A lot of our customers own a perfectly good power press and feed it by hand. Their own maintenance and automation people want to turn it into an NC punching station. I'd like us to offer a two-axis servo positioning table that stands in front of the press, holds a sheet and moves it under the punch. Think 60 a year, each for one line. Plant fitters will install it and look after it, so standard spares, and the guides and drives must be greased from the operator's side. It's a middle-priced machine: cost matters, but not ahead of hole position.

It has to take steel sheets up to 2,500 x 1,250 x 3 mm, 75 kg, and feed at 20 m/min in both directions. Holes should land within ±0.2 mm. One loading must cover the whole sheet, except for a margin of up to 150 mm along the edge where it's held. The die is up to 100 mm across and its top is 825 mm above the floor. The press has its own table round the die to carry whatever has left ours. One operator loads by hand, and each sheet must come to rest in the same place. Expect oil, slugs and shocks. There is 6 bar air, and the sheet must stay held if the supply or a moving hose fails. I want a stop button in reach at each end. The cabinet is a separate job; its drives give 220 V.

Customers lift with a 2 tonne crane, so stay under that. We're a sheet-metal and welding shop. Our own milling router takes steel up to about 1.7 m long. Whole frames have to go out for machining, so plan on one trip each.

**Design reasoning**

**What the sheet asks for**

The sheet needs 2,500 mm of travel along the press front (X). Towards the press (Y) it must go from a loading place over the table until its held edge reaches the table's end. That comes to 1,520 mm.

I expect about 570 kg of moving table and slide, plus 75 kg of sheet. At 20 m/min (0.333 m/s) X must stop between its limit switch, 3 mm past the travel, and its buffer, 30 mm past it. That takes 0.333² / (2 x 0.027) = 2.1 m/s², or 1.3 kN. Y has 15 mm and about 170 kg: 3.7 m/s², or 0.63 kN.

**Move the table, or only the sheet?**

A fixed ball table with clamps that travel both ways moves less mass. But the sheet sweeps 5,000 mm, so the table must be that wide, and clamps that move in X cannot pass through fixed supports.

I let the whole table travel in X. The clamps then move only in Y, in the gaps between slats that run the same way. Eleven slats carry 69 ball transfers, 250 mm apart along Y and at most 275 mm across. The three clamps are 95 mm wide and keep about 15 mm to the slats in the narrowest gap.

The table's sides flare at 25 degrees from a 1,144 mm front. At 900 mm from the middle the operator stands about 120 mm from the sheet's edge; a square front would put 825 mm between them. The price is that the sheet's near corners overhang. They sweep past at hip height, so a fence must enclose the table's whole travel, with a gate that stops both axes.

**A bed the crane can lift**

The carriage runs on four size 30 blocks, 500 mm apart in X. Half the bed is therefore 1,250 travel + 30 overrun + 250 + 49 for half a block = 1,579 mm, so the bed is 3,200 mm long.

Two box beams, 150 x 416 mm in 8 mm S235, are joined by seven bulkheads and a 5 mm deck. With 6 kN in the middle of the 2,310 mm between feet, a beam with I = 1.85 x 10⁸ mm⁴ sags about 0.04 mm. Filling both beams with concrete would damp shocks, but 0.34 m³ adds about 820 kg to an estimated 1,680 kg and breaks the 2 tonne limit.

Bed and carriage are cut by laser, folded, sawn and welded, then stress relieved and machined whole in one outside visit each. Rail seats and screw pads carry stock for that. The rail-seat bars are no longer than 1,600 mm, which suits our router.

**X drive: whirl decides it**

A rack with a 60 mm pinion would get only 28 / 0.03 = 930 N at peak from a motor of 10 N m rated and 28 N m peak. That is short of the 1.3 kN, so it needs a gearbox. Five arc minutes of backlash there is 0.04 mm at the rack, a fifth of the hole tolerance. A ball screw avoids both.

The screw is 40 mm with 32 mm lead, so 20 m/min is 625 rpm. Its bearings stand 2,922 mm apart. With a root of about 33.6 mm and 8.8 kg/m, whirl comes at about 955 rpm if both ends are fixed, and about 660 rpm if the far end is only supported. I allow 80%, so both ends are fixed. A 20 mm lead would need 1,000 rpm and fails either way.

Each end has a pair of 7206 angular contact bearings. A lock nut at the tail stretches the screw by 0.15 mm, which takes up the first 4.5 K of warming. A gusset and a thrust rib under the deck keep the tail pedestal from tilting.

The 1.5 kW motor gives 10 N m rated and 28 peak. At 90% efficiency that is 1,770 and 4,950 N. With rotor, screw and load at about 0.025 kg m², peak torque gives 5.7 m/s² and stops the table in about 10 mm plus the drive's delay. Should the moving mass sit 600 mm behind the screw, each block takes 3.7 kN x 0.6 / 0.5 / 2 = 2.2 kN sideways, little for this size.

The nut hangs under a ribbed bridge. Four diagonal braces lead its thrust into the saddles on the guide blocks.

**Y drive under the slats**

The slide runs on two size 25 rails, 684 mm apart. Its 32 x 32 screw spans about 2,300 mm. With a 26.9 mm root it whirls at about 860 rpm with a plain floating bearing at the far end; 625 is 73% of that, so a second fixed end isn't needed. The 1 kW motor gives 880 N rated and 2,650 N peak, against the 0.63 kN needed.

Both motors have the same 130 mm flange, so one grey iron casting serves both axes, bored to suit. At 120 castings a year a sand pattern is worth having.

**Holding and locating the sheet**

A 50 mm cylinder at 6 bar pushes about 1,120 N on each lever's tail. Arms of 255 and 95 mm turn that into 3 kN at the jaw. Three clamps with two faces each, at a friction of 0.15, hold 2.7 kN. In Y the sheet asks at most 75 x 2,650 / 167 = 1.2 kN, and in X less. The jaws open to about 6 mm at their narrowest, so a 3 mm sheet goes in easily.

The front faces of the clamp bodies' lugs stop the sheet in Y. A side gauge rises 25 mm on a guided cylinder and stops it in X. The air that opens the jaws lifts the gauge, so it sinks once they close. A pilot-operated check valve on the slide traps the clamping air.

**Cables, air and oil**

The leads to the carriage run in a drag chain with 50 mm links that turn 45 degrees, a bend of 50 / (2 sin 22.5°) = 65 mm. The tightest lead line has a radius of 60 mm. The Y motor cable is therefore a 7.5 mm drag chain type that takes 7.5 diameters, 56 mm. A smaller chain carries air and oil to the slide. It bends the 8 mm air tube to about 39 mm, slightly under five diameters, so that tube's life is to be tested.

A hand pump on the table's front feeds eight guide blocks and two ball nuts. The seat of the X tail bearings lies 800 mm behind the bed's front, out of the operator's reach, so a 4 mm tube through the front beam joins it to a nipple in the near face. The table is run to the left first, which takes the drag chain out of the way. The motor ends have no grease point, so their bearings are sealed, like those at the X tail.

**Assembly and service**

The X screw is built up with its nut housing and supports, lined up with the rails, dowelled and then stretched. The carriage frame goes onto the blocks, and a shim sets the gap between nut housing and bridge. Next come Y rails, slide, clamps and Y drive, then chains and leads, and after them the slats, each levelled on shims. The nose cover comes off with four screws to reach the Y motor.

**Check against the brief**

- Sheet and pass line: met. Balls and lower jaws are both at 825 mm.
- Speed: met by calculation on both axes. The X screw runs at 65% of its whirl speed and the Y screw at 73%, before the supports' own give is counted.
- Coverage: met by the table, open for the press. With a 100 mm die just behind the slats, hole centres reach to 50 mm from the held edge between clamps and 120 mm at the jaws, plus running clearance. The press must stand 16 mm left of the bed's middle and have about 1,200 mm of throat. Ordinary C-frame presses have far less, so I must ask you which presses the customers own. Its table must start 90 mm behind the slats, since the jaws reach past them.
- Hole position ±0.2 mm: to be tested, warm. The encoders sit in the motors, so they don't see the X screw grow beyond the first 4.5 K, nor the Y screw at all. With its floating end that one shifts the slide by up to 0.02 mm per kelvin. Ten kelvin would use up the whole tolerance, so the warming of both screws has to be worked out before release. Unless it stays far below that, the axes need linear scales, which aren't in the model yet. The screws' lead accuracy is still to be specified too.
- Same resting place: stops and gauge provide it; repeatability to be tested.
- Loading by one operator: not shown. The sheet rolls once it lies on the balls, but 75 kg is too much for one person to lift over the clamps, which stand 30 mm higher. A loading stand has to be worked out.
- Air failure: met for the supply and for the hoses in both chains. The three short hoses after the check valve aren't covered, and how long the trapped air holds is to be tested. Each cylinder needs its own check valve at its port instead; room for it and a pilot line has to be worked out.
- Stop at each end: missed. The fence shuts off both buttons on the bed while the table runs. At the ends of travel the table also stands almost 290 mm out over the button, which must be reached from below. A further stop must go on the outside of the fence at each end.
- Greasing from the front: met. The pump serves guides and nuts, the X tail's seat has its nipple in the bed's front, and the screws' bearings are greased for life.
- Standard spares: met for rails, blocks, bearings, motors and air parts. The two ball screws have ends machined to order.
- Oil, slugs and shocks: to be tested. Neither the rails nor the screws have covers of their own; these must be designed first.
- Mass: met. The bed with its X drive comes to about 1,110 kg and the moving parts to 570 kg, so 1,680 kg against 2,000 kg.
- Outside machining: met, one visit for each frame.
- Supplies: met, with 220 V motors and 6 bar cylinders.
- Price: not costed; the parts list has to be priced.

**To do next**

The model below has none of these changes yet.

1. Lay out fence, gate and stops; the release waits for this.
2. Fit the clamps' own valves; the release waits for this too.
3. Work out how far both screws warm, and add linear scales if they need them; the release waits for this as well.
4. Design the covers for rails and screws, and the loading stand.

design.py (build123d, millimetres) builds the pieces and their assembly, and ends with product, the parts list, where each made piece names the folder of its shop programs. Its other words: bodies: what moves as one, the first standing still; joins: how the copies of a body hold; joints: a tree, each at 0 in the pose drawn; stops: copies that meet at the end of a range; loops: pins that close a linkage; couples: gears, screws, belts and cables; cables: drawn only; order: each copy with the way it comes from, and how far; show: about six seconds of the product at work; along: threaded on before the wire is fixed; carries: the load of its use; yearly: how many are made in a year; spec: the ratings, loads, sizes and flows of such a product; drives: what moves each axis; tools: tool points with their payload; unit: two parts of one bought reducer or screw; tolerances: datums, sizes and fits that matter, by piece. Part 1 of 5:

FILE: design.py
"""Two-axis servo positioning table that feeds sheets of 2500 x 1250 to a punch press."""

import math
from functools import cache
from itertools import accumulate
from types import SimpleNamespace as Sizes

from build123d import *


RIGHT, LEFT, FAR, NEAR, UP, DOWN = (1, 0, 0), (-1, 0, 0), (0, 1, 0), (0, -1, 0), (0, 0, 1), (0, 0, -1)
BOTH = (-1, 1)
CUT = Mode.SUBTRACT

# Fasteners
PITCH = {3: 0.5, 4: 0.7, 5: 0.8, 6: 1, 8: 1.25, 10: 1.5, 12: 1.75, 16: 1.5, 20: 2.5}  # M16 is fine
TAP_DRILL = {3: 2.5, 4: 3.3, 5: 4.2, 6: 5, 8: 6.8, 10: 8.5, 12: 10.2, 16: 14.5, 20: 17.5}
CLEAR = {3: 3.4, 4: 4.5, 5: 5.5, 6: 6.6, 8: 9, 10: 11, 12: 13.5}
CAP_HEAD = {3: (5.5, 2.5), 4: (7, 3), 5: (8.5, 4), 6: (10, 5), 8: (13, 6), 10: (16, 8), 12: (18, 10), 20: (30, 17)}  # across, key
BUTTON_HEAD = {4: (7.6, 2.5), 5: (9.5, 3), 6: (10.5, 4), 8: (14, 5)}
CLINCH = {4: (5.4, 7.9, 2), 6: (8.7, 11, 4)}  # self-clinching nuts: hole, body, height
WELD_NUT_HOLE = 10.5  # DIN 929 M8
SET_SCREW, SET_SCREW_L = 5, 6
DOWEL_D, DOWEL_L = 8, 24
KEY_L = 28  # DIN 6885
PIPE_D, PIPE_PITCH, PIPE_L = 13.16, 1.337, 9  # G1/4
LEAD_IN, SPACER_WALL = 0.5, 4
SHIM_T, SHIM_W = 1, 30  # shims are picked at assembly, to level the balls and to line up both ball nuts

# Bed: y = 0 is its near face. It is symmetric about x = 0
BED_L, BED_D, BED_LOW, BED_HIGH = 3200, 1690, 160, 576
BEAM_W, PLATE_T, SHELL_R = 150, 8, 12
DECK_Z, DECK_T, DECK_D = 475, 5, BED_D - 2 * BEAM_W
BULKHEADS, BULKHEAD_H = [480 * k for k in range(-3, 4)], 270
FOOT_X, SOLE_W, SOLE_Y, FOOT_T, WEB_X = 1155, 270, (-140, 380), 20, 97
LEVELLER, ANCHOR = (-40, -100), (25, -100)
TIE_W, TIE_WALL, TIE_Y, TIE_L = 60, 3, 100, 2 * (FOOT_X - WEB_X) - FOOT_T
DUCT_X, DUCT_Y, DUCT_W, DUCT_H, DUCT_WALL = (-1180, 1580), 1400, 100, 60, 2
GUSSET_X = 1480
TAIL_GUSSET_L, TAIL_GUSSET_TOE = 145, 40
COVER_X, COVER_Z, COVER_L, COVER_H, SHEET_T = (-560, 560), 400, 1060, 220, 2  # on the far face
COVER_HOLES = [(u, s * 97) for u in (-515, 0, 515) for s in BOTH]
TRAY_X, TRAY_Z, TRAY_W, TRAY_T = (-535, BED_L / 2), 227, 114, 3
TUNNEL_X, TUNNEL_W, GUIDE_H = -1200, 52, 15.8  # the X leads cross the beam through a gap in the rail seat
BED_EARTH, MAIN_EARTH = (-1300, 530), (-922, 212)
END_CAP_X = BED_L / 2 - 12
E_STOP, E_STOP_HOLE, E_STOP_HOLES = (BEAM_W / 2, 520), 44, [(a * 28, b * 28) for a in BOTH for b in BOTH]  # one in each end of the near beam

# Profile rails with flanged blocks, sizes 30 and 25
X_GUIDE = Sizes(w=28, h=26, pitch=80, screw=8, bore=14, sunk=12, length=BED_L, top=42, under=6, block_w=90, block_l=98, flange=16, holes=(52, 72), thread=10)
Y_GUIDE = Sizes(w=23, h=22, pitch=60, screw=6, bore=11, sunk=9, length=1920, top=36, under=5.5, block_w=70, block_l=84, flange=14, holes=(45, 57), thread=8)
X_RAILS, SEAT_W, SEAT_T, SEAT_BAR = (50, BED_D - 50), 50, 16, 20
X_RAIL_Z = BED_HIGH + SEAT_T

# Carriage: x is measured from its middle
CARRIAGE_X, X_TRAVEL = 85, 2500
TRIP, X_OVERRUN, Y_OVERRUN = 3, 30, 18  # past the working travel: the limit switch, then the buffer; from full speed X brakes in 14 and Y in 9
X_RANGE = [s * (X_TRAVEL / 2 + X_OVERRUN) - CARRIAGE_X for s in BOTH]
X_BLOCKS = [(s * 250, y) for y in X_RAILS for s in BOTH]
SEAT_CUT = 1
SADDLE_W, SADDLE_T, SADDLE_Z = 790, 20, X_RAIL_Z + X_GUIDE.top - SEAT_CUT
FRAME_Z, FRAME_H, FRAME_W, FRAME_T = SADDLE_Z + SADDLE_T, 125, 60, 5
FRAME_TOP = FRAME_Z + FRAME_H
FRONT_Y, REAR_Y, FRONT_HALF, WIDE_HALF, FLARE = -115, 2170, 572, 1265, 25
FLARE_RUN = 1 / math.tan(math.radians(FLARE))
CORNER_Y = FRONT_Y + (WIDE_HALF - FRONT_HALF) * FLARE_RUN
CORNERS = [(-FRONT_HALF, FRONT_Y), (FRONT_HALF, FRONT_Y), (WIDE_HALF, CORNER_Y), (WIDE_HALF, REAR_Y), (-WIDE_HALF, REAR_Y), (-WIDE_HALF, CORNER_Y)]
FRONT_SADDLE, REAR_SADDLE = (FRONT_Y, 210), (1545, 1750)
FLOOR_HALF, FLOOR_Y = 1195, (1580, REAR_Y - 20)
BRIDGE_W, BRIDGE_T, BRIDGE_SEAT, RIB_Y, RIB_T, RIB_H = 200, 15, 116, 88, 10, 60
BRIDGE_CLAMP_HOLES = [(x, s * 72) for x in (-290, 0, 290) for s in BOTH]
BRACE_W, BRACE_X = 50, (35, 285)  # four diagonals lead the X thrust from the bridge into the saddles
BAYS = {-1: (BED_D - BRIDGE_W) / 2 - FRONT_SADDLE[1], 1: REAR_SADDLE[0] - (BED_D + BRIDGE_W) / 2}
CROSS_Y, CROSS_W, CROSS_H, CROSS_WALL = 1735, 60, 120, 3  # behind the bed, a tube carries the side members on the rear saddle
SHOE_Y, SHOE_RELIEF, CLOSER_Y, CLOSER_IN = (1655, 1915), 4, (1390, 2105), 5
Y_RAIL_X, Y_RAIL_MID, BEARER_W, BEARER_H = 342, 1060, 40, 37
BEARER_Y, BRIDGE_HALF = (FRONT_Y + FRAME_W, REAR_Y - FRAME_T), Y_RAIL_X + BEARER_W / 2
Y_RAIL_Z = FRAME_Z + BEARER_H
SLAT_X, SLAT_W, SLAT_H, SLAT_T, SLAT_END = (0, 225, 400, 675, 945, 1215), 100, 39, 2.5, 2230
SLAT_LIP = 20
SLATS = sorted({s * x for x in SLAT_X for s in BOTH})
SLANTED = [x for x in SLATS if abs(x) > FRONT_HALF]
TABLE_Z = FRAME_TOP + SHIM_T + SLAT_H
BALL_ROWS, BALL_RISE, BALL_HOLES, BALL_COLLAR = [680 + 250 * k for k in range(7)], 7, 56, 30
NOSE_HALF, NOSE_L, NOSE_TAPER, NOSE_H, NOSE_T = 170, 415, 11, (145, 160), 3
VENTS, VENT_PITCH, VENT_Y, VENT_L = 12, 11.5, -215, 230
NOSE_HOLES = [(s * 192, z) for z in (SADDLE_Z + SADDLE_T / 2, FRAME_TOP - 16) for s in BOTH]
BUTTONS, BUTTON_D = [(-480, 728), (-447, 728)], 16
PUMP, PUMP_HOLES, OIL_HOLE = (410, 670), [(s * 38, 24) for s in BOTH], (385, 728)
PUMP_PIVOT = (-62, -53, 36)
NOSE_CABLE_HOLE, NOSE_CABLE_D = (115, 700), 32
GAUGE_Y, GAUGE_L, GAUGE_W, GAUGE_T, GAUGE_Z = 1460, 90, 40, 20, 795
GAUGE_GAP, GAUGE_RAMP, GAUGE_SCREWS = 1, (5, 25), [(-GAUGE_W / 2, s * 15) for s in BOTH]
LIFTER_Z, LIFTER_BORE, LIFTER_FLOOR, LIFTER_PLATE, GAUGE_LIFT = (668, 783), 25, 735, 10, 25
GUIDE_ROD_D, GUIDE_ROD_Y = 16, 34
GAUGE_HOLES, GAUGE_PORT_Z = [(s * 19, z) for z in (695, 757) for s in BOTH], 728
BAND_Y, BAND_W, STRAP_Y, STRAP_W = (1735, 1785, 1835), 49, 1620, 60
SLING_Y = (BAND_Y[0] - BAND_W / 2 - 2, BAND_Y[-1] + BAND_W / 2 + 2)

# Screw drives: x runs along the screw from the motor's face. Ball nuts to DIN 69051. Bearings
MOTOR_W, MOTOR_FLANGE, SPIGOT_D, SHAFT_D, SHAFT_L = 130, 12, 110, 22, 57  # 130 servo flange
MOTOR_HOLES = [(72.5 * math.cos(math.radians(a)), 72.5 * math.sin(math.radians(a))) for a in (45, 135, 225, 315)]
PLUG_BACK, PLUG_Z, PLUG_OUT = (85, 22), -125, 45
HOUSING_L, HOUSING_HALF, CENTRE_H, HOUSING_FLOOR, SPOT_FACE = 200, 74, 76, 20, 2
HOUSING_HOLES, HOUSING_DOWELS = [(x, s * 41) for x in (45, 120) for s in BOTH], [(82, s * 41) for s in BOTH]
HOUSING_FACE_HOLES = [(s * 58, z) for z in (-28, 30) for s in BOTH]
PAIR_END, CAP_L, CAP_SPIGOT, SPACER_L, SEAL_L, LOCK_NUT_L = 195, 15, 5.5, 18, 7, 20
COUPLING_X, COUPLING_L, SCREW_START, KEY_X, THREAD_START = 22, 80, 65, 84, 115
X_SCREW_Y, X_SCREW_Z, X_MOTOR_FACE, Y_SCREW_Z = BED_D / 2, 570, -1535, 703
TAIL_X, TAIL_L, TAIL_FOOT, TAIL_HALF, NIPPLE_THREAD = 1566, 58, 41, 44, 8
GREASE_POINT, GREASE_FITTING_L, GREASE_TAIL = (TAIL_X, DECK_Z + 10), 14, 16  # the tail seat's nipple, in the bed's near face
TAIL_SHOULDER_D, TAIL_END_L, TAIL_THREAD_L = 56, 22, 24  # the outer rings' abutment; the X screw past its tail pair, and the thread on it
TAIL_HOLES, TAIL_DOWELS = [(-12, s * 66) for s in BOTH], [(16, s * 66) for s in BOTH]
TAIL_PLATE_T, TAIL_PLATE_HOLES, TAIL_PLATE_DOWELS = 25, [(s * 160, z) for z in (-22, 36) for s in BOTH], [(s * 110, 0) for s in BOTH]
Y_PAD_T, Y_TAIL_PAD_T = 19, 9  # faced pads under both supports of the Y screw
Y_MOTOR_FACE = FRONT_Y - Y_PAD_T - HOUSING_L
PAD_T, PAD_D, PAD_SEAT = X_SCREW_Z - CENTRE_H - DECK_Z, 230, 166
PAD_STOCK = 3  # milled off both seats once the bed is welded
MOTOR_PAD, TAIL_PAD = (-60, HOUSING_L + 5), (-108, TAIL_L / 2 + 4)
X_NUT_X, X_NUT_L, X_NUT_SEAT, X_NUT_TOP = 95, 90, 30, FRAME_Z - BRIDGE_T + SEAT_CUT - SHIM_T - X_SCREW_Z
X_NUT_HOLES, X_NUT_DOWELS = [(a * 30, b * 40) for a in BOTH for b in BOTH], [(0, s * 40) for s in BOTH]
X_SET = Sizes(d=40, lead=32, seat=30, od=62, w=16, seal=52, end=25, tail=TAIL_X - X_MOTOR_FACE - 16, tail_bearings=2, motor=213, nut=63, flange=93, flats=70, circle=78, nut_l=100, flange_t=14,
              pattern=(-45, -15, 15, 45), key_w=8, key_h=7, key_sunk=4)
Y_SET = Sizes(d=32, lead=32, seat=25, od=52, w=15, seal=45, end=20, tail=REAR_Y - Y_TAIL_PAD_T - Y_MOTOR_FACE - 25, tail_bearings=1, motor=171, nut=50, flange=80, flats=62, circle=65, nut_l=82, flange_t=12, groove=23.9, clip=1.2,
              pattern=(-45, 0, 45), key_w=6, key_h=6, key_sunk=3.5)
TAIL_PAIR_END, TAIL_SEAT_L = X_SET.tail + X_SET.tail_bearings * X_SET.w, TAIL_L / 2 + X_SET.w  # the pair lies in the middle of its pedestal

# Slide, in the carriage's x and y
Y_TRAVEL = (-20, 1500)  # from the loading place until the sheet's gripped edge lies over the slats' ends
Y_RANGE = [y + s * Y_OVERRUN for s, y in zip(BOTH, Y_TRAVEL)]
SLIDE_Z, SLIDE_T, SLIDE_HALF, SLIDE_Y = Y_RAIL_Z + Y_GUIDE.top - SEAT_CUT, 12, 600, (360, 580)
SLIDE_TOP = SLIDE_Z + SLIDE_T
ARM_X, ARM_Y, TAB_Y, ARM_HOLE_Y = (262, 388), 155, 300, 347
Y_BLOCKS = [(s * Y_RAIL_X, y) for y in (200, 440) for s in BOTH]
Y_NUT_L, Y_NUT_W, Y_NUT_TONGUE, Y_NUT_REACH, Y_NUT_GAP = 70, 90, 20, 58, 1
Y_NUT_SEAT = (104, 65, 7)  # width, depth and corner radius of its milled seat
Y_NUT_HOLES, Y_NUT_DOWELS = [(s * 32, y) for y in (16, 46) for s in BOTH], [(s * 14, 31) for s in BOTH]
DOVETAIL_Y, DOVETAIL_W, DOVETAIL_H, FLANK_H, FLANK_RUN = 525, 60, 20, 14, math.tan(math.radians(30))
BAR_HALF, BAR_HOLES, BAR_DOWELS = SLIDE_HALF / 2, (-255, -85, 85, 255), (-170, 170)
DOVETAIL_HOLES, DOVETAIL_DOWELS = ([s * BAR_HALF + u for s in BOTH for u in row] for row in (BAR_HOLES, BAR_DOWELS))

# Clamps: y runs from the body's tail, z from its underside
CLAMPS, CLAMP_Y, BRACKET_H = (-537, -112, 537), 380, 63
CLAMP_Z = SLIDE_TOP + BRACKET_H
BODY_W, BODY_L, BODY_FLOOR, CHEEK_H, LUG_H, LUG_Y = 95, 420, 14, 36, 55, (270, 350)
LEVER_W, LEVER_T, PIVOT_Y, PIVOT_Z = 60, 20, 305, 43
PIVOT_LOCK_X, PIN_LOCK_X = 39, 20  # set screws on both pins
BUSH_BORE = 10.04  # both bushes are reamed in line after pressing, to run free on the m6 pivot pin
JAW_W, JAW_L, JAW_T, JAW_GAP, JAW_BEVEL, JAW_HOLES = 90, 40, 11, 2, 3, (-28, 28)
JAW_Y = BODY_L - JAW_L / 2
CYLINDER_Y, CYLINDER_W, CYLINDER_H, ROD_TOP, ROD_RANGE = 50, 62, 48, 21, (-13, 4.5)
CYLINDER_HOLES = [(a * 24, b * 24) for a in BOTH for b in BOTH]
BRACKET_W, BRACKET_Y, BODY_HOLES = 90, (-20, 200), [(s * 20, y) for y in (105, 185) for s in BOTH]
FLANK_TOE = DOVETAIL_Y - CLAMP_Y - DOVETAIL_W / 2 + FLANK_H * FLANK_RUN
GIB_T, GIB_SCREW_Z, GIB_SCREW_L, GIB_HOLE_D, GIB_HOLE_DEPTH = 6, 8, 25, 6, 3  # the dog point of its screw keeps the gib captive
GIB_BACK, GIB_SECTION = DOVETAIL_Y - CLAMP_Y + DOVETAIL_W / 2 + GIB_T, [(-GIB_T - FLANK_H * FLANK_RUN, 0), (0, 0), (0, FLANK_H), (-GIB_T, FLANK_H)]
AIR_Z, HOSE_HOLE_D, FITTING_L, HOSE_STOP = 767, 16, 43, 27
CYLINDER_PORT = (0, -CYLINDER_W / 2, AIR_Z - CLAMP_Z)
SERRATIONS, SERRATION_H = [s * y for s in BOTH for y in (7, 10.5, 14)], 1
EYE_D, EYE_L, EYE_STUD, EYE_SLOT = 18, 31, 14, (10, 8.1)

# Buffers, dogs and switches
DOG_W, X_DOG_W = 30, 60
X_FLAG_W = 50  # covers a limit switch through the overrun and the buffer's stroke
X_STOP = Sizes(d=50, h=40, stud=10, reach=35, block=(60, 65, 60))
Y_STOP = Sizes(d=30, h=25, stud=8, reach=36, block=(30, 55, 40))
X_DOG, X_DOG_L, X_STOP_Z = (170, BEAM_W + X_STOP.reach), 123, 535
SWITCH_W, SWITCH_L, SWITCH_HOLES, SWITCH_EYE, SWITCH_GAP = 18, 36, (-12, -2), 10, 2  # they sense to 4 mm
SWITCH_SHIM_T = 2  # picked at assembly, from none to 3.5, to set each switch's gap
X_FLAG, X_FLAG_L = (300, 1565), SADDLE_Z - BED_HIGH - SWITCH_SHIM_T - SWITCH_W - SWITCH_GAP
Y_DOG, Y_DOG_L, Y_SWITCH_Z = (Y_RAIL_X - (BEARER_W + DOG_W) / 2 - SWITCH_SHIM_T - SWITCH_W - SWITCH_GAP, 215), 58, FRAME_Z + 20
X_SWITCHES, Y_SWITCHES = ([flag - SWITCH_EYE + at for at in (low - TRIP - w / 2, low + 110, high + TRIP + w / 2)]  # limit, home, limit
                          for flag, w, low, high in ((X_FLAG[0], X_FLAG_W, -X_TRAVEL / 2, X_TRAVEL / 2), (Y_DOG[1], DOG_W, *Y_TRAVEL)))

# Junction box (x and z from its middle), air and oil fittings
BOX_X, BOX_Z, BOX_W, BOX_H, BOX_D, BOX_OFF = -922, 356, 196, 252, 108, 10
BOX_HOLES, LID_HOLES, LID_SCREW_IN = [(a * 76, b * 100) for a in BOTH for b in BOTH], (-90, 90), 8
PORT_DEPTH, SOCKETS, SOCKET_D, CABLE_HOLE_D, SMALL_PORT_D = 45, [32 * k for k in range(-2, 3)], 20, 50, 16
EXHAUST_DEPTH, PILOT_DEPTH, GASKET_W, GASKET_T = 29, 56, 10, 3
EARTH_BAR, EARTH_BAR_H, EARTH_BAR_HOLES = (0, -82), 10, (-31, 31)
BIG_PORTS, SMALL_PORTS = [(-1, -41), (1, -56)], [(-1, 29), (1, 84)]  # side, height
VALVE, VALVE_HOLES, BOX_STRIP, STRIP_HOLES, EARTH = (0, 29), (-20, 20), (0, 78), (-50, 50), (-76, 60)
REGULATOR, REGULATOR_HOLES, REGULATOR_INLET = (-1162, BOX_Z + VALVE[1]), [(s * 32, 40) for s in BOTH], (-24, -35, 0)
ELBOWS, STOP_LEAD_Z, CLIPS = [(-1370, 535), (1405, 535)], 294, (-1340, -1245, -540, 1372)
SADDLE_STRIP, SADDLE_EARTH, SADDLE_MANIFOLD, OIL_DROP_X = (-130, 130), (-40, 130), (80, 70), 175
SADDLE_TEE, CHECK_L, PILOT_RISE = (-150, 25), 40, 14
SLIDE_MANIFOLD, AIR_MANIFOLD, MANIFOLD_HOLES = (115, 470), (432, 385), (-46, 46)
OIL_PORTS, OIL_PORT_Z, AIR_PORTS = (-30, -15, 0, 15, 30), 13, (-22, 0, 22)

# Leads through the box's left and right sides: diameter, and place in the bundle (up, out). In the grommets they lie further apart
POWER_D, SIGNAL_D, STOP_D, LEAD_D, HOSE_D, BRANCH_D, PILOT_D, OIL_D = 10, 7, 6, 4, 8, 6, 4, 4
Y_POWER_D, Y_ENCODER_D = 7.5, 5.5  # drag chain cables, slim enough for the X chain's bend: they take radii of 7.5 and 10 diameters
LEADS = {-1: {"power": (POWER_D, -4, 6), "encoder": (SIGNAL_D, 5, 6), "switch 0": (LEAD_D, -7, -2), "switch 1": (LEAD_D, -2, -2), "switch 2": (LEAD_D, 3, -1),
              "earth": (LEAD_D, 8, 0), "pressure": (LEAD_D, 9, -6), "stop": (STOP_D, 2, -10)},
         1: {"power": (Y_POWER_D, -4, 6), "encoder": (Y_ENCODER_D, 5, 6), "air": (HOSE_D, 5, -2), "earth": (LEAD_D, -4, -9), "signal": (SIGNAL_D, -4, -3),
             "pilot": (PILOT_D, 1, -7.5), "stop": (STOP_D, 7, -8.5)}}
SPREAD, BUNDLE_D = 1.5, 24.4
X_LANES = {"power": -16.2, "encoder": -7.2, "air": 0.8, "earth": 7.2, "signal": 13.2, "pilot": 19.2}

# Drag chains: u runs from the fixed end toward the bend. The first links never leave the tray
X_CHAIN = Sizes(pitch=50, h=40, w=70, plate=4, pin=13, links=50, lying=14, screw=6, bundle=(42.4, HOSE_D), lane=-71, fixed=(-446, TRAY_Z + 20), moving=(CARRIAGE_X + 90, SADDLE_Z - 23))
Y_CHAIN = Sizes(pitch=32, h=20, w=36, plate=2.5, pin=6, links=31, lying=1, screw=4, bundle=(18.4, 8), lane=225, fixed=(-1125, FRAME_Z + TRAY_T + 10), moving=(-375, SLIDE_TOP + 15))
LINK_TURN, BACK_BEND = 45, 0.3  # self-supporting chains; the stops inside their links are left undrawn
Y_TRAY = (170, 1190)
AIR_INLET = (0, 8, Y_CHAIN.moving[1] - SLIDE_TOP)
TONGUE_T, TIE_AT = 3, 6  # strain relief on the end links


# Features

def aim(at, way):
    """A place with its z along way."""
    return Plane(at, z_dir=way).location


def block(x0, x1, y0, y1, z0, z1, mode=Mode.ADD):
    with Locations(((x0 + x1) / 2, (y0 + y1) / 2, (z0 + z1) / 2)):
        Box(abs(x1 - x0), abs(y1 - y0), abs(z1 - z0), mode=mode)


def rods(points, way, d, length, mode=Mode.ADD):
    with Locations(*[aim(p, way) for p in points]):
        Cylinder(d / 2, length, align=(Align.CENTER, Align.CENTER, Align.MIN), mode=mode)


def holes(points, way, d, depth):
    rods(points, way, d, depth, CUT)


def tapped(points, way, d, depth):
    """Blind threads, with the tap drill's run-out."""
    holes(points, way, d, depth)
    holes(points, way, TAP_DRILL[d], depth + 3 * PITCH[d])


def bore(at, way, d, depth):
    """A seat with a lead-in."""
    holes([at], way, d, depth)
    with Locations(aim(at, way)):
        Cone(d / 2 + LEAD_IN, d / 2, LEAD_IN, align=(Align.CENTER, Align.CENTER, Align.MIN), mode=CUT)


def prism(plane, corners, depth, mode=Mode.ADD):
    """An outline of corners (u, v) or (u, v, radius), extruded along the plane's normal."""
    with BuildSketch(plane) as outline:
        Polygon(*[c[:2] for c in corners], align=None)
        for u, v, radius in [c for c in corners if len(c) == 3]:
            fillet(outline.vertices().sort_by_distance((u, v, 0))[0], radius)
    extrude(outline.sketch, depth, dir=plane.z_dir, mode=mode)


def slab(plane, centres, w, h, radius, depth, mode=Mode.ADD):
    """Rounded rectangles, extruded along the plane's normal."""
    with BuildSketch(plane) as outline:
        with Locations(*centres):
            RectangleRounded(w, h, radius)
    extrude(outline.sketch, depth, dir=plane.z_dir, mode=mode)


def turned(profile, mode=Mode.ADD):
    """A profile of (diameter, z), revolved about z."""
    with BuildSketch(Plane.XZ) as section:
        Polygon(*[(d / 2, z) for d, z in profile], align=None)
    revolve(section.sketch, Axis.Z, mode=mode)


def hexagon(plane, flats, depth, mode=Mode.ADD):
    with BuildSketch(plane) as outline:
        RegularPolygon(flats / 2, 6, major_radius=False)
    extrude(outline.sketch, depth, mode=mode)


def flange(plane, a, b, t, radius, angle, leg, leg_b=None):
    """Bends a leg from the edge a-b of a sheet that lies on the plane, left of that edge; a positive angle folds up. Gives the leg's plane."""
    start, end = plane.from_local_coords((*a, 0)), plane.from_local_coords((*b, 0))
    root, length, centre = Plane(start, x_dir=end - start, z_dir=plane.z_dir), (end - start).length, t + radius if angle > 0 else -radius
    with BuildSketch(Plane(start, x_dir=root.x_dir, z_dir=-root.y_dir)) as edge:
        Rectangle(length, t, align=Align.MIN)
    revolve(edge.sketch, Axis(start + root.z_dir * centre, root.x_dir * -math.copysign(1, angle)), abs(angle))
    bent = Plane(root.location * Pos(0, 0, centre) * Rot(-angle, 0, 0) * Pos(0, 0, -centre))
    prism(bent, [(0, 0), (0, -leg), (length, -(leg_b or leg)), (length, 0)], t)
    return bent


def pan(corners, t, angle, leg, first=0, less=0):
    """A sheet with a leg on every edge from the first, every other one shorter by less, and a relief at each corner. Gives each leg's plane and length."""
    prism(Plane.XY, corners, t)
    legs = []
    for k, (a, b) in list(enumerate(zip(corners, corners[1:] + corners[:1])))[first:]:
        relief = (Vector(b) - Vector(a)).normalized() * 0.5
        legs.append((flange(Plane.XY, tuple(Vector(a) + relief)[:2], tuple(Vector(b) - relief)[:2], t, t, angle, leg - k % 2 * less), math.dist(a, b) - 1))
    return legs


def closed_pan(corners, t, angle, leg):
    """A pan whose walls lap at the corners."""
    for k, (wall, length) in enumerate(pan(corners, t, angle, leg)):  # the corners are welded tight and ground; the beads are left undrawn
        lap = 0.5 + (t - 0.2 if k % 2 else 2 * t)
        prism(wall, [(-lap, 0), (-lap, -leg), (length + lap, -leg), (length + lap, 0)], t)


def symmetric(half):
    """A whole outline from its right half."""
    return half + [(-c[0], *c[1:]) for c in reversed(half)]


def level(points, z, x0=0, y0=0):
    return [(x0 + x, y0 + y, z) for x, y in points]


def upright(points, y, x0=0, z0=0):
    return [(x0 + x, y, z0 + z) for x, z in points]


def across(points, x):
    return [(x, y, z) for y, z in points]


def on_circle(d, angles):
    return [(d / 2 * math.cos(math.radians(a)), d / 2 * math.sin(math.radians(a))) for a in angles]


def rail_holes(g, length):
    return [(g.pitch * (k + 0.5) - length / 2, 0) for k in range(round(length / g.pitch))]


def block_holes(g, centres=((0, 0),), along_y=False):
    dx, dy = g.holes[::-1] if along_y else g.holes
    return [(x + a * dx / 2, y + b * dy / 2) for x, y in centres for a in BOTH for b in BOTH]


def cap_diameters(s):
    return s.od - 0.1, s.od + 31.8


def cap_holes(s):
    return on_circle(s.od + 17, (45, 135, 225, 315))


def nut_holes(s):
    return on_circle(s.circle, [side + a for side in (0, 180) for a in s.pattern])


def flare_y(x):
    """The carriage's near edge at x."""
    return FRONT_Y + max(abs(x) - FRONT_HALF, 0) * FLARE_RUN


def slat_holes(x):
    return [(x, flare_y(x) + (FRAME_W / 2 if abs(x) < FRONT_HALF else 75)), (x, REAR_Y - FRAME_W / 2)]


def ball_rows(x):
    return [y for y in BALL_ROWS if y > flare_y(x) + 150]


def box_tube(w, h, wall, length):
    with BuildPart() as tube:
        slab(Plane.YZ, [(0, 0)], w, h, 2 * wall, length)
        slab(Plane.YZ, [(0, 0)], w - 2 * wall, h - 2 * wall, wall, length, CUT)
    return tube.part


def ring(inside, outside, length):
    with BuildPart() as part:
        turned([(inside, 0), (outside, 0), (outside, length), (inside, length)])
    return part.part


# Bed

def folded_shell():
    """The folded outer side of a box beam."""
    inset = SHELL_R + PLATE_T
    low, high, end = BED_LOW + inset, BED_HIGH - inset, BED_L / 2
    web = Plane.XZ.offset(-PLATE_T)
    with BuildPart() as shell:
        block(-end, end, 0, PLATE_T, low, high)
        flange(web, (-end, low), (end, low), PLATE_T, SHELL_R, -90, BEAM_W - PLATE_T - inset)
        flange(web, (end, high), (-end, high), PLATE_T, SHELL_R, -90, BEAM_W - PLATE_T - inset)
    return shell.part


def make_rear_shell():
    folded = folded_shell()
    with BuildPart() as shell:
        add(folded)
        slab(Plane.XZ, [(x + s * 257, COVER_Z) for x in COVER_X for s in BOTH], 420, 140, 40, -PLATE_T, CUT)  # hand holes
        holes([p for x in COVER_X for p in upright(COVER_HOLES, 0, x, COVER_Z)], FAR, 6, PLATE_T)
        holes([(-x - u, BED_D - X_FLAG[1], BED_HIGH) for x in X_SWITCHES for u in SWITCH_HOLES], DOWN, 3, PLATE_T)
    return shell.part


def make_front_shell():
    folded = folded_shell()
    with BuildPart() as shell:
        add(folded)
        holes(upright(BOX_HOLES, 0, BOX_X, BOX_Z), FAR, 6, PLATE_T)
        holes(upright(REGULATOR_HOLES, 0, *REGULATOR), FAR, 6, PLATE_T)
        holes([(x, 0, STOP_LEAD_Z - 11) for x in CLIPS] + upright([MAIN_EARTH], 0), FAR, 4, PLATE_T)
        holes(upright(ELBOWS, 0), FAR, 16, PLATE_T)
        holes(upright([GREASE_POINT], 0), FAR, 10, PLATE_T)
    return shell.part


def make_rear_web():
    with BuildPart() as web:
        block(-BED_L / 2, BED_L / 2, BEAM_W - PLATE_T, BEAM_W, BED_LOW + PLATE_T / 2, BED_HIGH - PLATE_T / 2)
    return web.part


def make_front_web():
    plain = make_rear_web()
    with BuildPart() as web:
        add(plain)
        holes(upright([BED_EARTH], BEAM_W), NEAR, 4, PLATE_T)
        holes(upright([GREASE_POINT], BEAM_W), NEAR, 6, PLATE_T)  # lets the grease tube through
    return web.part


def make_end_cap():
    w, h = BEAM_W - 2 * PLATE_T, BED_HIGH - BED_LOW - 2 * PLATE_T
    with BuildPart() as cap:
        prism(Plane.YZ.offset(-PLATE_T / 2), [(0, 0, SHELL_R + 1), (w - 0.5, 0), (w - 0.5, h - 0.5), (0, h - 0.5, SHELL_R + 1)], PLATE_T)
        holes([(-PLATE_T / 2, w / 2, 30)], RIGHT, 12, PLATE_T)  # vent
    return cap.part


def make_front_end_cap():
    """Takes an emergency stop."""
    plain, y, z = make_end_cap(), E_STOP[0] - PLATE_T, E_STOP[1] - BED_LOW - PLATE_T
    with BuildPart() as cap:
        add(plain)
        holes([(-PLATE_T / 2, y, z)], RIGHT, E_STOP_HOLE, PLATE_T)
        holes([(-PLATE_T / 2, y + u, z + v) for u, v in E_STOP_HOLES], RIGHT, 4, PLATE_T)
    return cap.part


def make_bulkhead():
    side = Plane.YZ.offset(-PLATE_T / 2)
    with BuildPart() as bulkhead:
        prism(side, symmetric([(DECK_D / 2, -BULKHEAD_H), (DECK_D / 2, -15), (DECK_D / 2 - 15, 0)]), PLATE_T)
        slab(side, [(440 * k, -BULKHEAD_H / 2) for k in (-1, 0, 1)], 360, 160, 50, PLATE_T, CUT)
    return bulkhead.part


def make_thrust_rib():
    """One at each end of the X screw: leads its thrust and tension into two bulkheads."""
    length = BULKHEADS[1] - BULKHEADS[0] - PLATE_T
    with BuildPart() as rib:
        block(0, length, 0, PLATE_T, -BULKHEAD_H, 0)
        slab(Plane.XZ, [(length / 2, -BULKHEAD_H / 2)], 280, 130, 50, -PLATE_T, CUT)
    return rib.part


def make_tail_gusset():
    """Carries the tail pad from the last bulkhead, in line with the thrust rib, so that the pedestal cannot tilt."""
    with BuildPart() as gusset:
        prism(Plane.XZ, [(0, 0), (0, -BULKHEAD_H), (TAIL_GUSSET_TOE, -BULKHEAD_H), (TAIL_GUSSET_L, -TAIL_GUSSET_TOE), (TAIL_GUSSET_L, 0)], -PLATE_T)
    return gusset.part


def make_deck():
    with BuildPart() as deck:
        block(-BED_L / 2, BED_L / 2, -DECK_D / 2, DECK_D / 2, -DECK_T, 0)
    return deck.part


def make_deck_gusset():
    reach = BED_D - BEAM_W - DUCT_Y - DUCT_W / 2 - 2
    with BuildPart() as gusset:
        prism(Plane.YZ.offset(-PLATE_T / 2), [(0, 15), (0, 94), (-15, 94), (-reach, DUCT_H), (-reach, 0), (-15, 0)], PLATE_T)
    return gusset.part


def make_sole():
    with BuildPart() as sole:
        slab(Plane.XY, [(0, sum(SOLE_Y) / 2)], SOLE_W, SOLE_Y[1] - SOLE_Y[0], 4, FOOT_T)
        holes(level([LEVELLER], 0), UP, 20, FOOT_T)
        holes(level([ANCHOR], 0), UP, 22, FOOT_T)  # M20 floor anchor
    return sole.part


def make_foot_web():
    """Cradles the box beam."""
    with BuildPart() as web:
        prism(Plane.YZ.offset(-FOOT_T / 2), [(-75, FOOT_T), (350, FOOT_T), (350, 50), (180, 300), (BEAM_W + 1, 300), (BEAM_W + 1, BED_LOW, 3),
                                             (0, BED_LOW, 10), (0, 258), (-20, 258), (-75, 100)], FOOT_T)
    return web.part


def make_tie_tube():
    return box_tube(TIE_W, TIE_W, TIE_WALL, TIE_L)


def make_cable_duct():
    return box_tube(DUCT_W, DUCT_H, DUCT_WALL, DUCT_X[1] - DUCT_X[0])


def rail_seat(span):
    """With a shoulder for the rail."""
    with BuildPart() as seat:
        block(*span, -SEAT_W / 2, SEAT_W / 2, 0, SEAT_BAR)
        block(*span, -SEAT_W / 2, X_GUIDE.w / 2, SEAT_T, SEAT_BAR, CUT)
        holes([(x, 0, 0) for x, _ in rail_holes(X_GUIDE, BED_L) if span[0] < x < span[1]], UP, X_GUIDE.screw, SEAT_T)
    return seat.part


def make_rail_seat():
    return rail_seat((0, BED_L / 2))  # half a rail's length, to suit the router's table


def make_end_rail_seat():
    return rail_seat((-BED_L / 2, TUNNEL_X - TUNNEL_W / 2))


def make_mid_rail_seat():
    return rail_seat((TUNNEL_X + TUNNEL_W / 2, 0))


def pad_clamp_holes(span):
    return [(x, s * (PAD_D / 2 - 12)) for x in (span[0] + 20, span[1] - 20) for s in BOTH]


def pad(span, screws, dowels):
    """A plate with a milled seat for a support of the X screw."""
    with BuildPart() as plate:
        slab(Plane.XY, [(sum(span) / 2, 0)], span[1] - span[0], PAD_D, 3, PAD_T + PAD_STOCK)
        block(*span, -PAD_SEAT / 2, PAD_SEAT / 2, PAD_T, PAD_T + PAD_STOCK, CUT)
        holes(level(pad_clamp_holes(span), 0), UP, CLEAR[6], PAD_T + PAD_STOCK)
        holes(level(screws, 0), UP, 12, PAD_T)
        holes(level(dowels, 0), UP, DOWEL_D, PAD_T)
    return plate.part


def make_motor_pad():
    return pad(MOTOR_PAD, HOUSING_HOLES, HOUSING_DOWELS)


def make_tail_pad():
    return pad(TAIL_PAD, TAIL_HOLES, TAIL_DOWELS)


def make_access_cover():
    with BuildPart() as cover:
        slab(Plane.XY, [(0, 0)], COVER_L, COVER_H, 10, SHEET_T)
        holes(level(COVER_HOLES, 0), UP, 7, SHEET_T)
    return cover.part


def make_x_chain_tray():
    edge = 2 * TRAY_T - TRAY_W
    with BuildPart() as tray:
        block(*TRAY_X, edge, 0, 0, TRAY_T)
        flange(Plane.XY, (TRAY_X[0], edge), (TRAY_X[1], edge), TRAY_T, TRAY_T, -90, 24)
        slab(Plane.XY, [(FOOT_X + s * WEB_X, 0) for s in BOTH], FOOT_T + 4, 68, 2, TRAY_T, CUT)
        holes([(X_CHAIN.fixed[0] - u, X_CHAIN.lane + v, 0) for u, v in anchor_holes(X_CHAIN)], UP, CLINCH[X_CHAIN.screw][0], TRAY_T)
    return tray.part


def stop_block(s):
    """Carries a buffer on its face at x = 0; y = 0 is welded on."""
    length, depth, high = s.block
    with BuildPart() as stop:
        block(-length, 0, 0, depth, -high / 2, high / 2)
        tapped([(0, s.reach, 0)], LEFT, s.stud, 18)
    return stop.part


def make_x_stop_block():
    return stop_block(X_STOP)


def make_y_stop_block():
    return stop_block(Y_STOP)


# Screw drives

def housing_casting(stock=0):
    """Motor wall, bearing wall and two sloping cheeks. Stock is left on the foot and on both ends."""
    low, top, lean = -CENTRE_H - stock, MOTOR_W / 2, math.tan(math.radians(1.5))
    foot, crown, end = HOUSING_HALF + stock * lean, HOUSING_HALF - (top + CENTRE_H) * lean, 1.9 * stock
    with BuildPart() as well:
        with BuildSketch(Plane.XY.offset(HOUSING_FLOOR - CENTRE_H)):
            with Locations((83, 0)):
                RectangleRounded(122, 116, 10)
        extrude(amount=130, taper=-2)
        fillet(well.edges().group_by(Axis.Z)[0], 5)
    with BuildPart() as casting:
        prism(Plane.XZ.offset(-foot), [(-end, low), (HOUSING_L + end, low), (HOUSING_L + stock, 50), (142, 50), (140, 2, 5), (30, 52, 5), (28, top, 3), (-stock, top)], 2 * foot)
        prism(Plane.YZ.offset(-20), symmetric([(foot, low), (crown, top, 6)]), HOUSING_L + 40, Mode.INTERSECT)
        add(well.part, mode=CUT)
    return casting.part


def drive_housing(s):
    casting = housing_casting()
    with BuildPart() as housing:
        add(casting)
        bore((0, 0, 0), RIGHT, SPIGOT_D, 8)
        holes([(0, 0, 0)], RIGHT, 80, 30)
        holes(across(MOTOR_HOLES, 0), RIGHT, 8, 16)
        holes(across(MOTOR_HOLES, 0), RIGHT, TAP_DRILL[8], 30)
        bore((HOUSING_L, 0, 0), LEFT, s.od, HOUSING_L - PAIR_END + 2 * s.w)
        holes([(HOUSING_L, 0, 0)], LEFT, s.seal, 60)
        tapped(across(cap_holes(s), HOUSING_L), LEFT, 6, 12)
    return housing.part


def make_x_drive_housing():
    bored = drive_housing(X_SET)
    with BuildPart() as housing:
        add(bored)
        holes(level(HOUSING_HOLES, -CENTRE_H), UP, CLEAR[12], HOUSING_FLOOR)
        holes(level(HOUSING_HOLES, HOUSING_FLOOR - CENTRE_H - SPOT_FACE), UP, 22, 5)
        holes(level(HOUSING_DOWELS, -CENTRE_H), UP, DOWEL_D, HOUSING_FLOOR)
    return housing.part


def make_y_drive_housing():
    """The same casting, screwed to its pad by the bearing end."""
    bored = drive_housing(Y_SET)
    with BuildPart() as housing:
        add(bored)
        tapped(across(HOUSING_FACE_HOLES, HOUSING_L), LEFT, 10, 19)
    return housing.part


def bearing_cap(s):
    """Its spigot clamps the outer rings; the flange stays 0.5 off the housing."""
    spigot, rim = cap_diameters(s)
    with BuildPart() as cap:
        turned([(s.seal, 0), (spigot - 2 * LEAD_IN, 0), (spigot, LEAD_IN), (spigot, CAP_SPIGOT), (rim, CAP_SPIGOT), (rim, CAP_L - LEAD_IN),
                (rim - 2 * LEAD_IN, CAP_L), (s.seal + 2 * LEAD_IN, CAP_L), (s.seal, CAP_L - LEAD_IN)])
        holes(level(cap_holes(s), CAP_SPIGOT), UP, CLEAR[6], CAP_L)
    return cap.part


def bearing_spacer(s):
    inside = s.seat + 0.1
    with BuildPart() as spacer:
        turned([(inside, 0), (s.d - 2 * LEAD_IN, 0), (s.d, 1), (s.d, SPACER_L - 1), (s.d - 2 * LEAD_IN, SPACER_L), (inside, SPACER_L)])
    return spacer.part


def make_x_bearing_cap():
    return bearing_cap(X_SET)


def make_y_bearing_cap():
    return bearing_cap(Y_SET)


def make_x_bearing_spacer():
    return bearing_spacer(X_SET)


def make_y_bearing_spacer():
    return bearing_spacer(Y_SET)


def make_x_tail_pedestal():
    """The X screw's second fixed end: its tension holds a back-to-back pair against the shoulder of the bore."""
    shoulder = TAIL_FOOT - CENTRE_H
    with BuildPart() as pedestal:
        prism(Plane.YZ.offset(-TAIL_L / 2), symmetric([(80, -CENTRE_H), (80, shoulder), (TAIL_HALF, shoulder, 11), (TAIL_HALF, 33), (32, 45)]), TAIL_L)
        bore((TAIL_L / 2, 0, 0), LEFT, X_SET.od, TAIL_SEAT_L)
        holes([(TAIL_L / 2, 0, 0)], LEFT, TAIL_SHOULDER_D, TAIL_L)
        holes(level(TAIL_HOLES, -CENTRE_H), UP, CLEAR[12], TAIL_FOOT)
        holes(level(TAIL_DOWELS, -CENTRE_H), UP, DOWEL_D, TAIL_FOOT)
        holes([(0, -TAIL_HALF, 0)], FAR, 6, NIPPLE_THREAD)  # grease for the seat, in which the pair slides outward if the screw runs hot
        holes([(0, -TAIL_HALF, 0)], FAR, TAP_DRILL[6], TAIL_HALF)
    return pedestal.part


def make_y_tail_plate():
    with BuildPart() as plate:
        block(-190, 190, -TAIL_PLATE_T, 0, -42, 56)
        bore((0, 0, 0), NEAR, Y_SET.od, TAIL_PLATE_T)
        holes(upright(TAIL_PLATE_HOLES, 0), NEAR, 10, TAIL_PLATE_T)
        holes(upright(TAIL_PLATE_DOWELS, 0), NEAR, DOWEL_D, TAIL_PLATE_T)
    return plate.part


def make_y_drive_pad():
    """Welded across the front member and the saddle's edge (y = 0); its bore centres the bearing cap."""
    low = SADDLE_Z - Y_SCREW_Z
    with BuildPart() as plate:
        block(-85, 85, -Y_PAD_T, 0, low, low + 130)
        bore((0, -Y_PAD_T, 0), FAR, Y_SET.od + 32, Y_PAD_T)
        holes(upright(HOUSING_FACE_HOLES, 0), NEAR, CLEAR[10], Y_PAD_T)
    return plate.part


def make_y_tail_pad():
    """Welded on the rear member's web (y = 0)."""
    with BuildPart() as plate:
        block(-195, 195, -Y_TAIL_PAD_T, 0, -42, 58)
        holes([(0, 0, 0)], NEAR, Y_SET.od + 4, Y_TAIL_PAD_T)
        holes(upright(TAIL_PLATE_HOLES, 0), NEAR, CLEAR[10], Y_TAIL_PAD_T)
        holes(upright(TAIL_PLATE_DOWELS, 0), NEAR, DOWEL_D, Y_TAIL_PAD_T)
    return plate.part


def make_x_nut_housing():
    top, face = X_NUT_TOP, -X_NUT_L / 2
    with BuildPart() as housing:
        prism(Plane.YZ.offset(face), symmetric([(40, -41), (55, -26), (55, top)]), X_NUT_L)
        bore((face, 0, 0), RIGHT, X_SET.nut, X_NUT_SEAT)
        holes([(face + X_NUT_SEAT, 0, 0)], RIGHT, X_SET.nut + 1, X_NUT_L)
        tapped(across(nut_holes(X_SET), face), RIGHT, 8, 15)
        tapped(level(X_NUT_HOLES, top), DOWN, 10, 18)
        holes(level(X_NUT_DOWELS, top), DOWN, DOWEL_D, 14)
    return housing.part


def make_nut_shim():
    with BuildPart() as shim:
        slab(Plane.XY, [(0, 0)], X_NUT_L, 110, 3, SHIM_T)
        holes(level(X_NUT_HOLES + X_NUT_DOWELS, 0), UP, CLEAR[10], SHIM_T)
    return shim.part


def make_y_nut_housing():
    """Hangs just clear of the slide's near edge (y = 0); its tongue lies on a shim in a milled seat."""
    seat = SLIDE_TOP - Y_SCREW_Z
    with BuildPart() as housing:
        block(-Y_NUT_W / 2, Y_NUT_W / 2, -Y_NUT_L, -Y_NUT_GAP, -35, seat)
        block(-Y_NUT_W / 2, Y_NUT_W / 2, -Y_NUT_L, Y_NUT_REACH, seat, seat + Y_NUT_TONGUE)
        bore((0, -Y_NUT_L, 0), FAR, Y_SET.nut, Y_NUT_L)
        tapped(upright(nut_holes(Y_SET), -Y_NUT_L), FAR, 8, 15)
        holes(level(Y_NUT_HOLES, seat), UP, CLEAR[8], Y_NUT_TONGUE)
        holes(level(Y_NUT_DOWELS, seat), UP, DOWEL_D, Y_NUT_TONGUE)
    return housing.part


def make_y_nut_shim():
    with BuildPart() as shim:
        slab(Plane.XY, [(0, Y_NUT_REACH / 2)], Y_NUT_W, Y_NUT_REACH, 3, SHIM_T)
        holes(level(Y_NUT_HOLES + Y_NUT_DOWELS, 0), UP, CLEAR[8] + 1, SHIM_T)
    return shim.part


# Carriage

def member_plane(k):
    """Side k of the frame: x along it, z inward."""
    start, end = Vector(CORNERS[k % 6]), Vector(CORNERS[(k + 1) % 6])
    return Plane(start + Vector(0, 0, FRAME_Z + FRAME_H / 2), x_dir=end - start, z_dir=Vector(UP).cross(end - start))


def member_cuts(k):
    """Its length over the back, and the angles of its two ends."""
    return math.dist(CORNERS[k], CORNERS[(k + 1) % 6]), *[member_plane(j).x_dir.get_angle(member_plane(j + 1).x_dir) / 2 for j in (k - 1, k)]

def member(k, *drilled):
    """A mitred channel, open to the inside. drilled: points and way as on the carriage, and diameter."""
    plane, (length, first, second) = member_plane(k), member_cuts(k)
    near, far = (FRAME_W * math.tan(math.radians(a)) for a in (first, second))
    with BuildPart() as channel:
        prism(Plane.XZ.offset(-FRAME_H / 2), [(0, 0), (length, 0), (length - far, FRAME_W), (near, FRAME_W)], FRAME_H)
        block(0, length, FRAME_T - FRAME_H / 2, FRAME_H / 2 - FRAME_T, FRAME_T, FRAME_W, CUT)
        for points, way, d in drilled:
            holes([plane.to_local_coords(Vector(p)) for p in points], plane.to_local_coords(plane.origin + Vector(way)), d, FRAME_T)
    return channel.part


def make_front_member():
    return member(0, (level([slat_holes(x)[0] for x in SLATS if abs(x) < FRONT_HALF], FRAME_TOP), DOWN, WELD_NUT_HOLE),
                  ([(0, FRONT_Y, Y_SCREW_Z)], FAR, Y_SET.od + 36),
                  (upright(HOUSING_FACE_HOLES, FRONT_Y, 0, Y_SCREW_Z) + upright([OIL_HOLE], FRONT_Y), FAR, CLEAR[10]),
                  (upright(NOSE_HOLES[2:], FRONT_Y) + upright(PUMP_HOLES, FRONT_Y, *PUMP), FAR, 5),
                  (upright(BUTTONS, FRONT_Y), FAR, BUTTON_D + 0.5),
                  (upright([NOSE_CABLE_HOLE], FRONT_Y), FAR, NOSE_CABLE_D))


def make_right_flare_member():
    return member(1, (level([slat_holes(x)[0] for x in SLATS if x > FRONT_HALF], FRAME_TOP), DOWN, WELD_NUT_HOLE))


def make_right_side_member():
    return member(2)


def make_rear_member():
    return member(3, (level([slat_holes(x)[1] for x in SLATS], FRAME_TOP), DOWN, WELD_NUT_HOLE),
                  ([(0, REAR_Y, Y_SCREW_Z)], NEAR, Y_SET.od + 4),
                  (upright(TAIL_PLATE_HOLES + TAIL_PLATE_DOWELS, REAR_Y, 0, Y_SCREW_Z), NEAR, CLEAR[10]))


def make_left_side_member():
    return member(4, ([(-WIDE_HALF, GAUGE_Y + y, z) for y, z in GAUGE_HOLES], RIGHT, WELD_NUT_HOLE),
                  ([(-WIDE_HALF, GAUGE_Y, GAUGE_PORT_Z)], RIGHT, HOSE_HOLE_D))


def make_left_flare_member():
    return member(5, (level([slat_holes(x)[0] for x in SLATS if x < -FRONT_HALF], FRAME_TOP), DOWN, WELD_NUT_HOLE))


def saddle_clamp_holes(span):
    return [(s * 120, y) for s in BOTH for y in (max(span[0] + 20, span[1] - 240), span[1] - 20)]


def saddle(span, rail_y):
    """A plate with a milled seat for two guide blocks."""
    with BuildPart() as plate:
        block(-SADDLE_W / 2, SADDLE_W / 2, *span, 0, SADDLE_T)
        block(-SADDLE_W / 2, SADDLE_W / 2, rail_y - X_GUIDE.block_w / 2 - 3, rail_y + X_GUIDE.block_w / 2 + 3, 0, SEAT_CUT, CUT)
        holes(level(block_holes(X_GUIDE, [b for b in X_BLOCKS if b[1] == rail_y]), 0), UP, CLEAR[10], SADDLE_T)
        holes([(s * OIL_DROP_X, rail_y, 0) for s in BOTH], UP, CLEAR[10], SADDLE_T)
        holes(level(saddle_clamp_holes(span), 0), UP, CLEAR[6], SADDLE_T)
    return plate.part


def make_front_saddle():
    plain = saddle(FRONT_SADDLE, X_RAILS[0])
    with BuildPart() as plate:
        add(plain)
        tapped(upright(NOSE_HOLES[:2], FRONT_Y, 0, -SADDLE_Z), FAR, 5, 10)
        tapped([(X_CHAIN.moving[0] - CARRIAGE_X - u, X_CHAIN.lane + v, 0) for u, v in anchor_holes(X_CHAIN)], UP, X_CHAIN.screw, 10)
        tapped(level([(x, 0) for x in STRIP_HOLES], SADDLE_T, *SADDLE_STRIP) + level([(x, 0) for x in MANIFOLD_HOLES], SADDLE_T, *SADDLE_MANIFOLD), DOWN, 4, 8)
        tapped(level([SADDLE_EARTH], SADDLE_T) + level([(0, -11)], SADDLE_T, *SADDLE_TEE), DOWN, 4, 8)
    return plate.part


def make_rear_saddle():
    return saddle(REAR_SADDLE, X_RAILS[1])


def make_nut_bridge():
    """With a milled seat for the X nut housing."""
    with BuildPart() as bridge:
        block(-BRIDGE_HALF, BRIDGE_HALF, -BRIDGE_W / 2, BRIDGE_W / 2, 0, BRIDGE_T)
        block(-BRIDGE_HALF, BRIDGE_HALF, -BRIDGE_SEAT / 2, BRIDGE_SEAT / 2, 0, SEAT_CUT, CUT)
        holes(level(X_NUT_HOLES, 0, X_NUT_X), UP, CLEAR[10], BRIDGE_T)
        holes(level(X_NUT_DOWELS, 0, X_NUT_X), UP, DOWEL_D, BRIDGE_T)
        holes(level(BRIDGE_CLAMP_HOLES, 0), UP, CLEAR[6], BRIDGE_T)
    return bridge.part


def make_bridge_rib():
    """Takes the moment of the nut, which hangs below the bridge."""
    with BuildPart() as rib:
        block(-BRIDGE_HALF, BRIDGE_HALF, -RIB_T / 2, RIB_T / 2, -RIB_H, 0)
    return rib.part


def brace_cuts(bay):
    """A brace's length, and the mitre of both its ends."""
    return math.hypot(BRACE_X[1] - BRACE_X[0], bay), -math.degrees(math.atan2(BRACE_X[1] - BRACE_X[0], bay))


def brace(bay):
    (length, mitre), half = brace_cuts(bay), BRACE_W / 2
    slant = half * math.tan(math.radians(mitre))
    with BuildPart() as bar:
        prism(Plane.XY.offset(-BRIDGE_T / 2), [(-slant, -half), (length - slant, -half), (length + slant, half), (slant, half)], BRIDGE_T)
    return bar.part


def make_front_brace():
    return brace(BAYS[-1])


def make_rear_brace():
    return brace(BAYS[1])


def make_cross_beam():
    return box_tube(CROSS_W, CROSS_H, CROSS_WALL, 2 * WIDE_HALF)


def make_beam_shoe():
    """Between the cross beam and a side member; the sling pad passes through its relief."""
    with BuildPart() as shoe:
        block(-FRAME_W / 2, FRAME_W / 2, *SHOE_Y, 0, SADDLE_T)
        block(-FRAME_W / 2, FRAME_W / 2, *SLING_Y, SADDLE_T - SHOE_RELIEF, SADDLE_T, CUT)
    return shoe.part


def make_side_closer():
    """Closes a side member into a box, against twist."""
    with BuildPart() as plate:
        block(-FRAME_T / 2, FRAME_T / 2, *CLOSER_Y, FRAME_Z + FRAME_T, FRAME_TOP - FRAME_T - 0.5)
        holes([(-FRAME_T / 2, GAUGE_Y, GAUGE_PORT_Z)], RIGHT, 40, FRAME_T)
    return plate.part


def make_carriage_floor():
    notch = SADDLE_W / 2 + 1
    with BuildPart() as floor:
        block(-FLOOR_HALF, FLOOR_HALF, *FLOOR_Y, 0, TRAY_T)
        flange(Plane.XY, (-FLOOR_HALF, FLOOR_Y[0]), (FLOOR_HALF, FLOOR_Y[0]), TRAY_T, TRAY_T, -90, 14)
        block(-notch, notch, REAR_SADDLE[0], REAR_SADDLE[1], -SADDLE_T, TRAY_T, CUT)
    return floor.part


def make_rail_bearer():
    """Carries a Y rail against a shoulder, and the Y switches on its side. Its far end steps over the rear member's flange and meets the web."""
    with BuildPart() as bearer:
        block(-BEARER_W / 2, BEARER_W / 2, *BEARER_Y, 0, BEARER_W)
        block(-BEARER_W / 2, Y_GUIDE.w / 2, *BEARER_Y, BEARER_H, BEARER_W, CUT)
        block(-BEARER_W / 2, BEARER_W / 2, REAR_Y - FRAME_W - 1, BEARER_Y[1], 0, FRAME_T, CUT)
        tapped([(0, Y_RAIL_MID + y, BEARER_H) for y, _ in rail_holes(Y_GUIDE, Y_GUIDE.length)], DOWN, Y_GUIDE.screw, 14)
        tapped([(-BEARER_W / 2, y + u, Y_SWITCH_Z - FRAME_Z) for y in Y_SWITCHES for u in SWITCH_HOLES], RIGHT, 3, 8)
    return bearer.part


def make_y_chain_tray():
    half = Y_CHAIN.w / 2 + 2
    with BuildPart() as tray:
        block(-half, half, *Y_TRAY, 0, TRAY_T)
        flange(Plane.XY, (half, Y_TRAY[0]), (half, Y_TRAY[1]), TRAY_T, TRAY_T, 90, 14)
        flange(Plane.XY, (-half, Y_TRAY[1]), (-half, Y_TRAY[0]), TRAY_T, TRAY_T, 90, 14)
        holes([(v, u - Y_CHAIN.fixed[0], 0) for u, v in anchor_holes(Y_CHAIN)], UP, CLINCH[Y_CHAIN.screw][0], TRAY_T)
    return tray.part


def dog(length, w=DOG_W, depth=DOG_W):
    with BuildPart() as bar:
        block(-w / 2, w / 2, -depth / 2, depth / 2, -length, 0)
    return bar.part


def make_x_dog():
    return dog(X_DOG_L, X_DOG_W, X_STOP.d)


def make_x_flag():
    return dog(X_FLAG_L, X_FLAG_W)


def make_y_dog():
    return dog(Y_DOG_L)
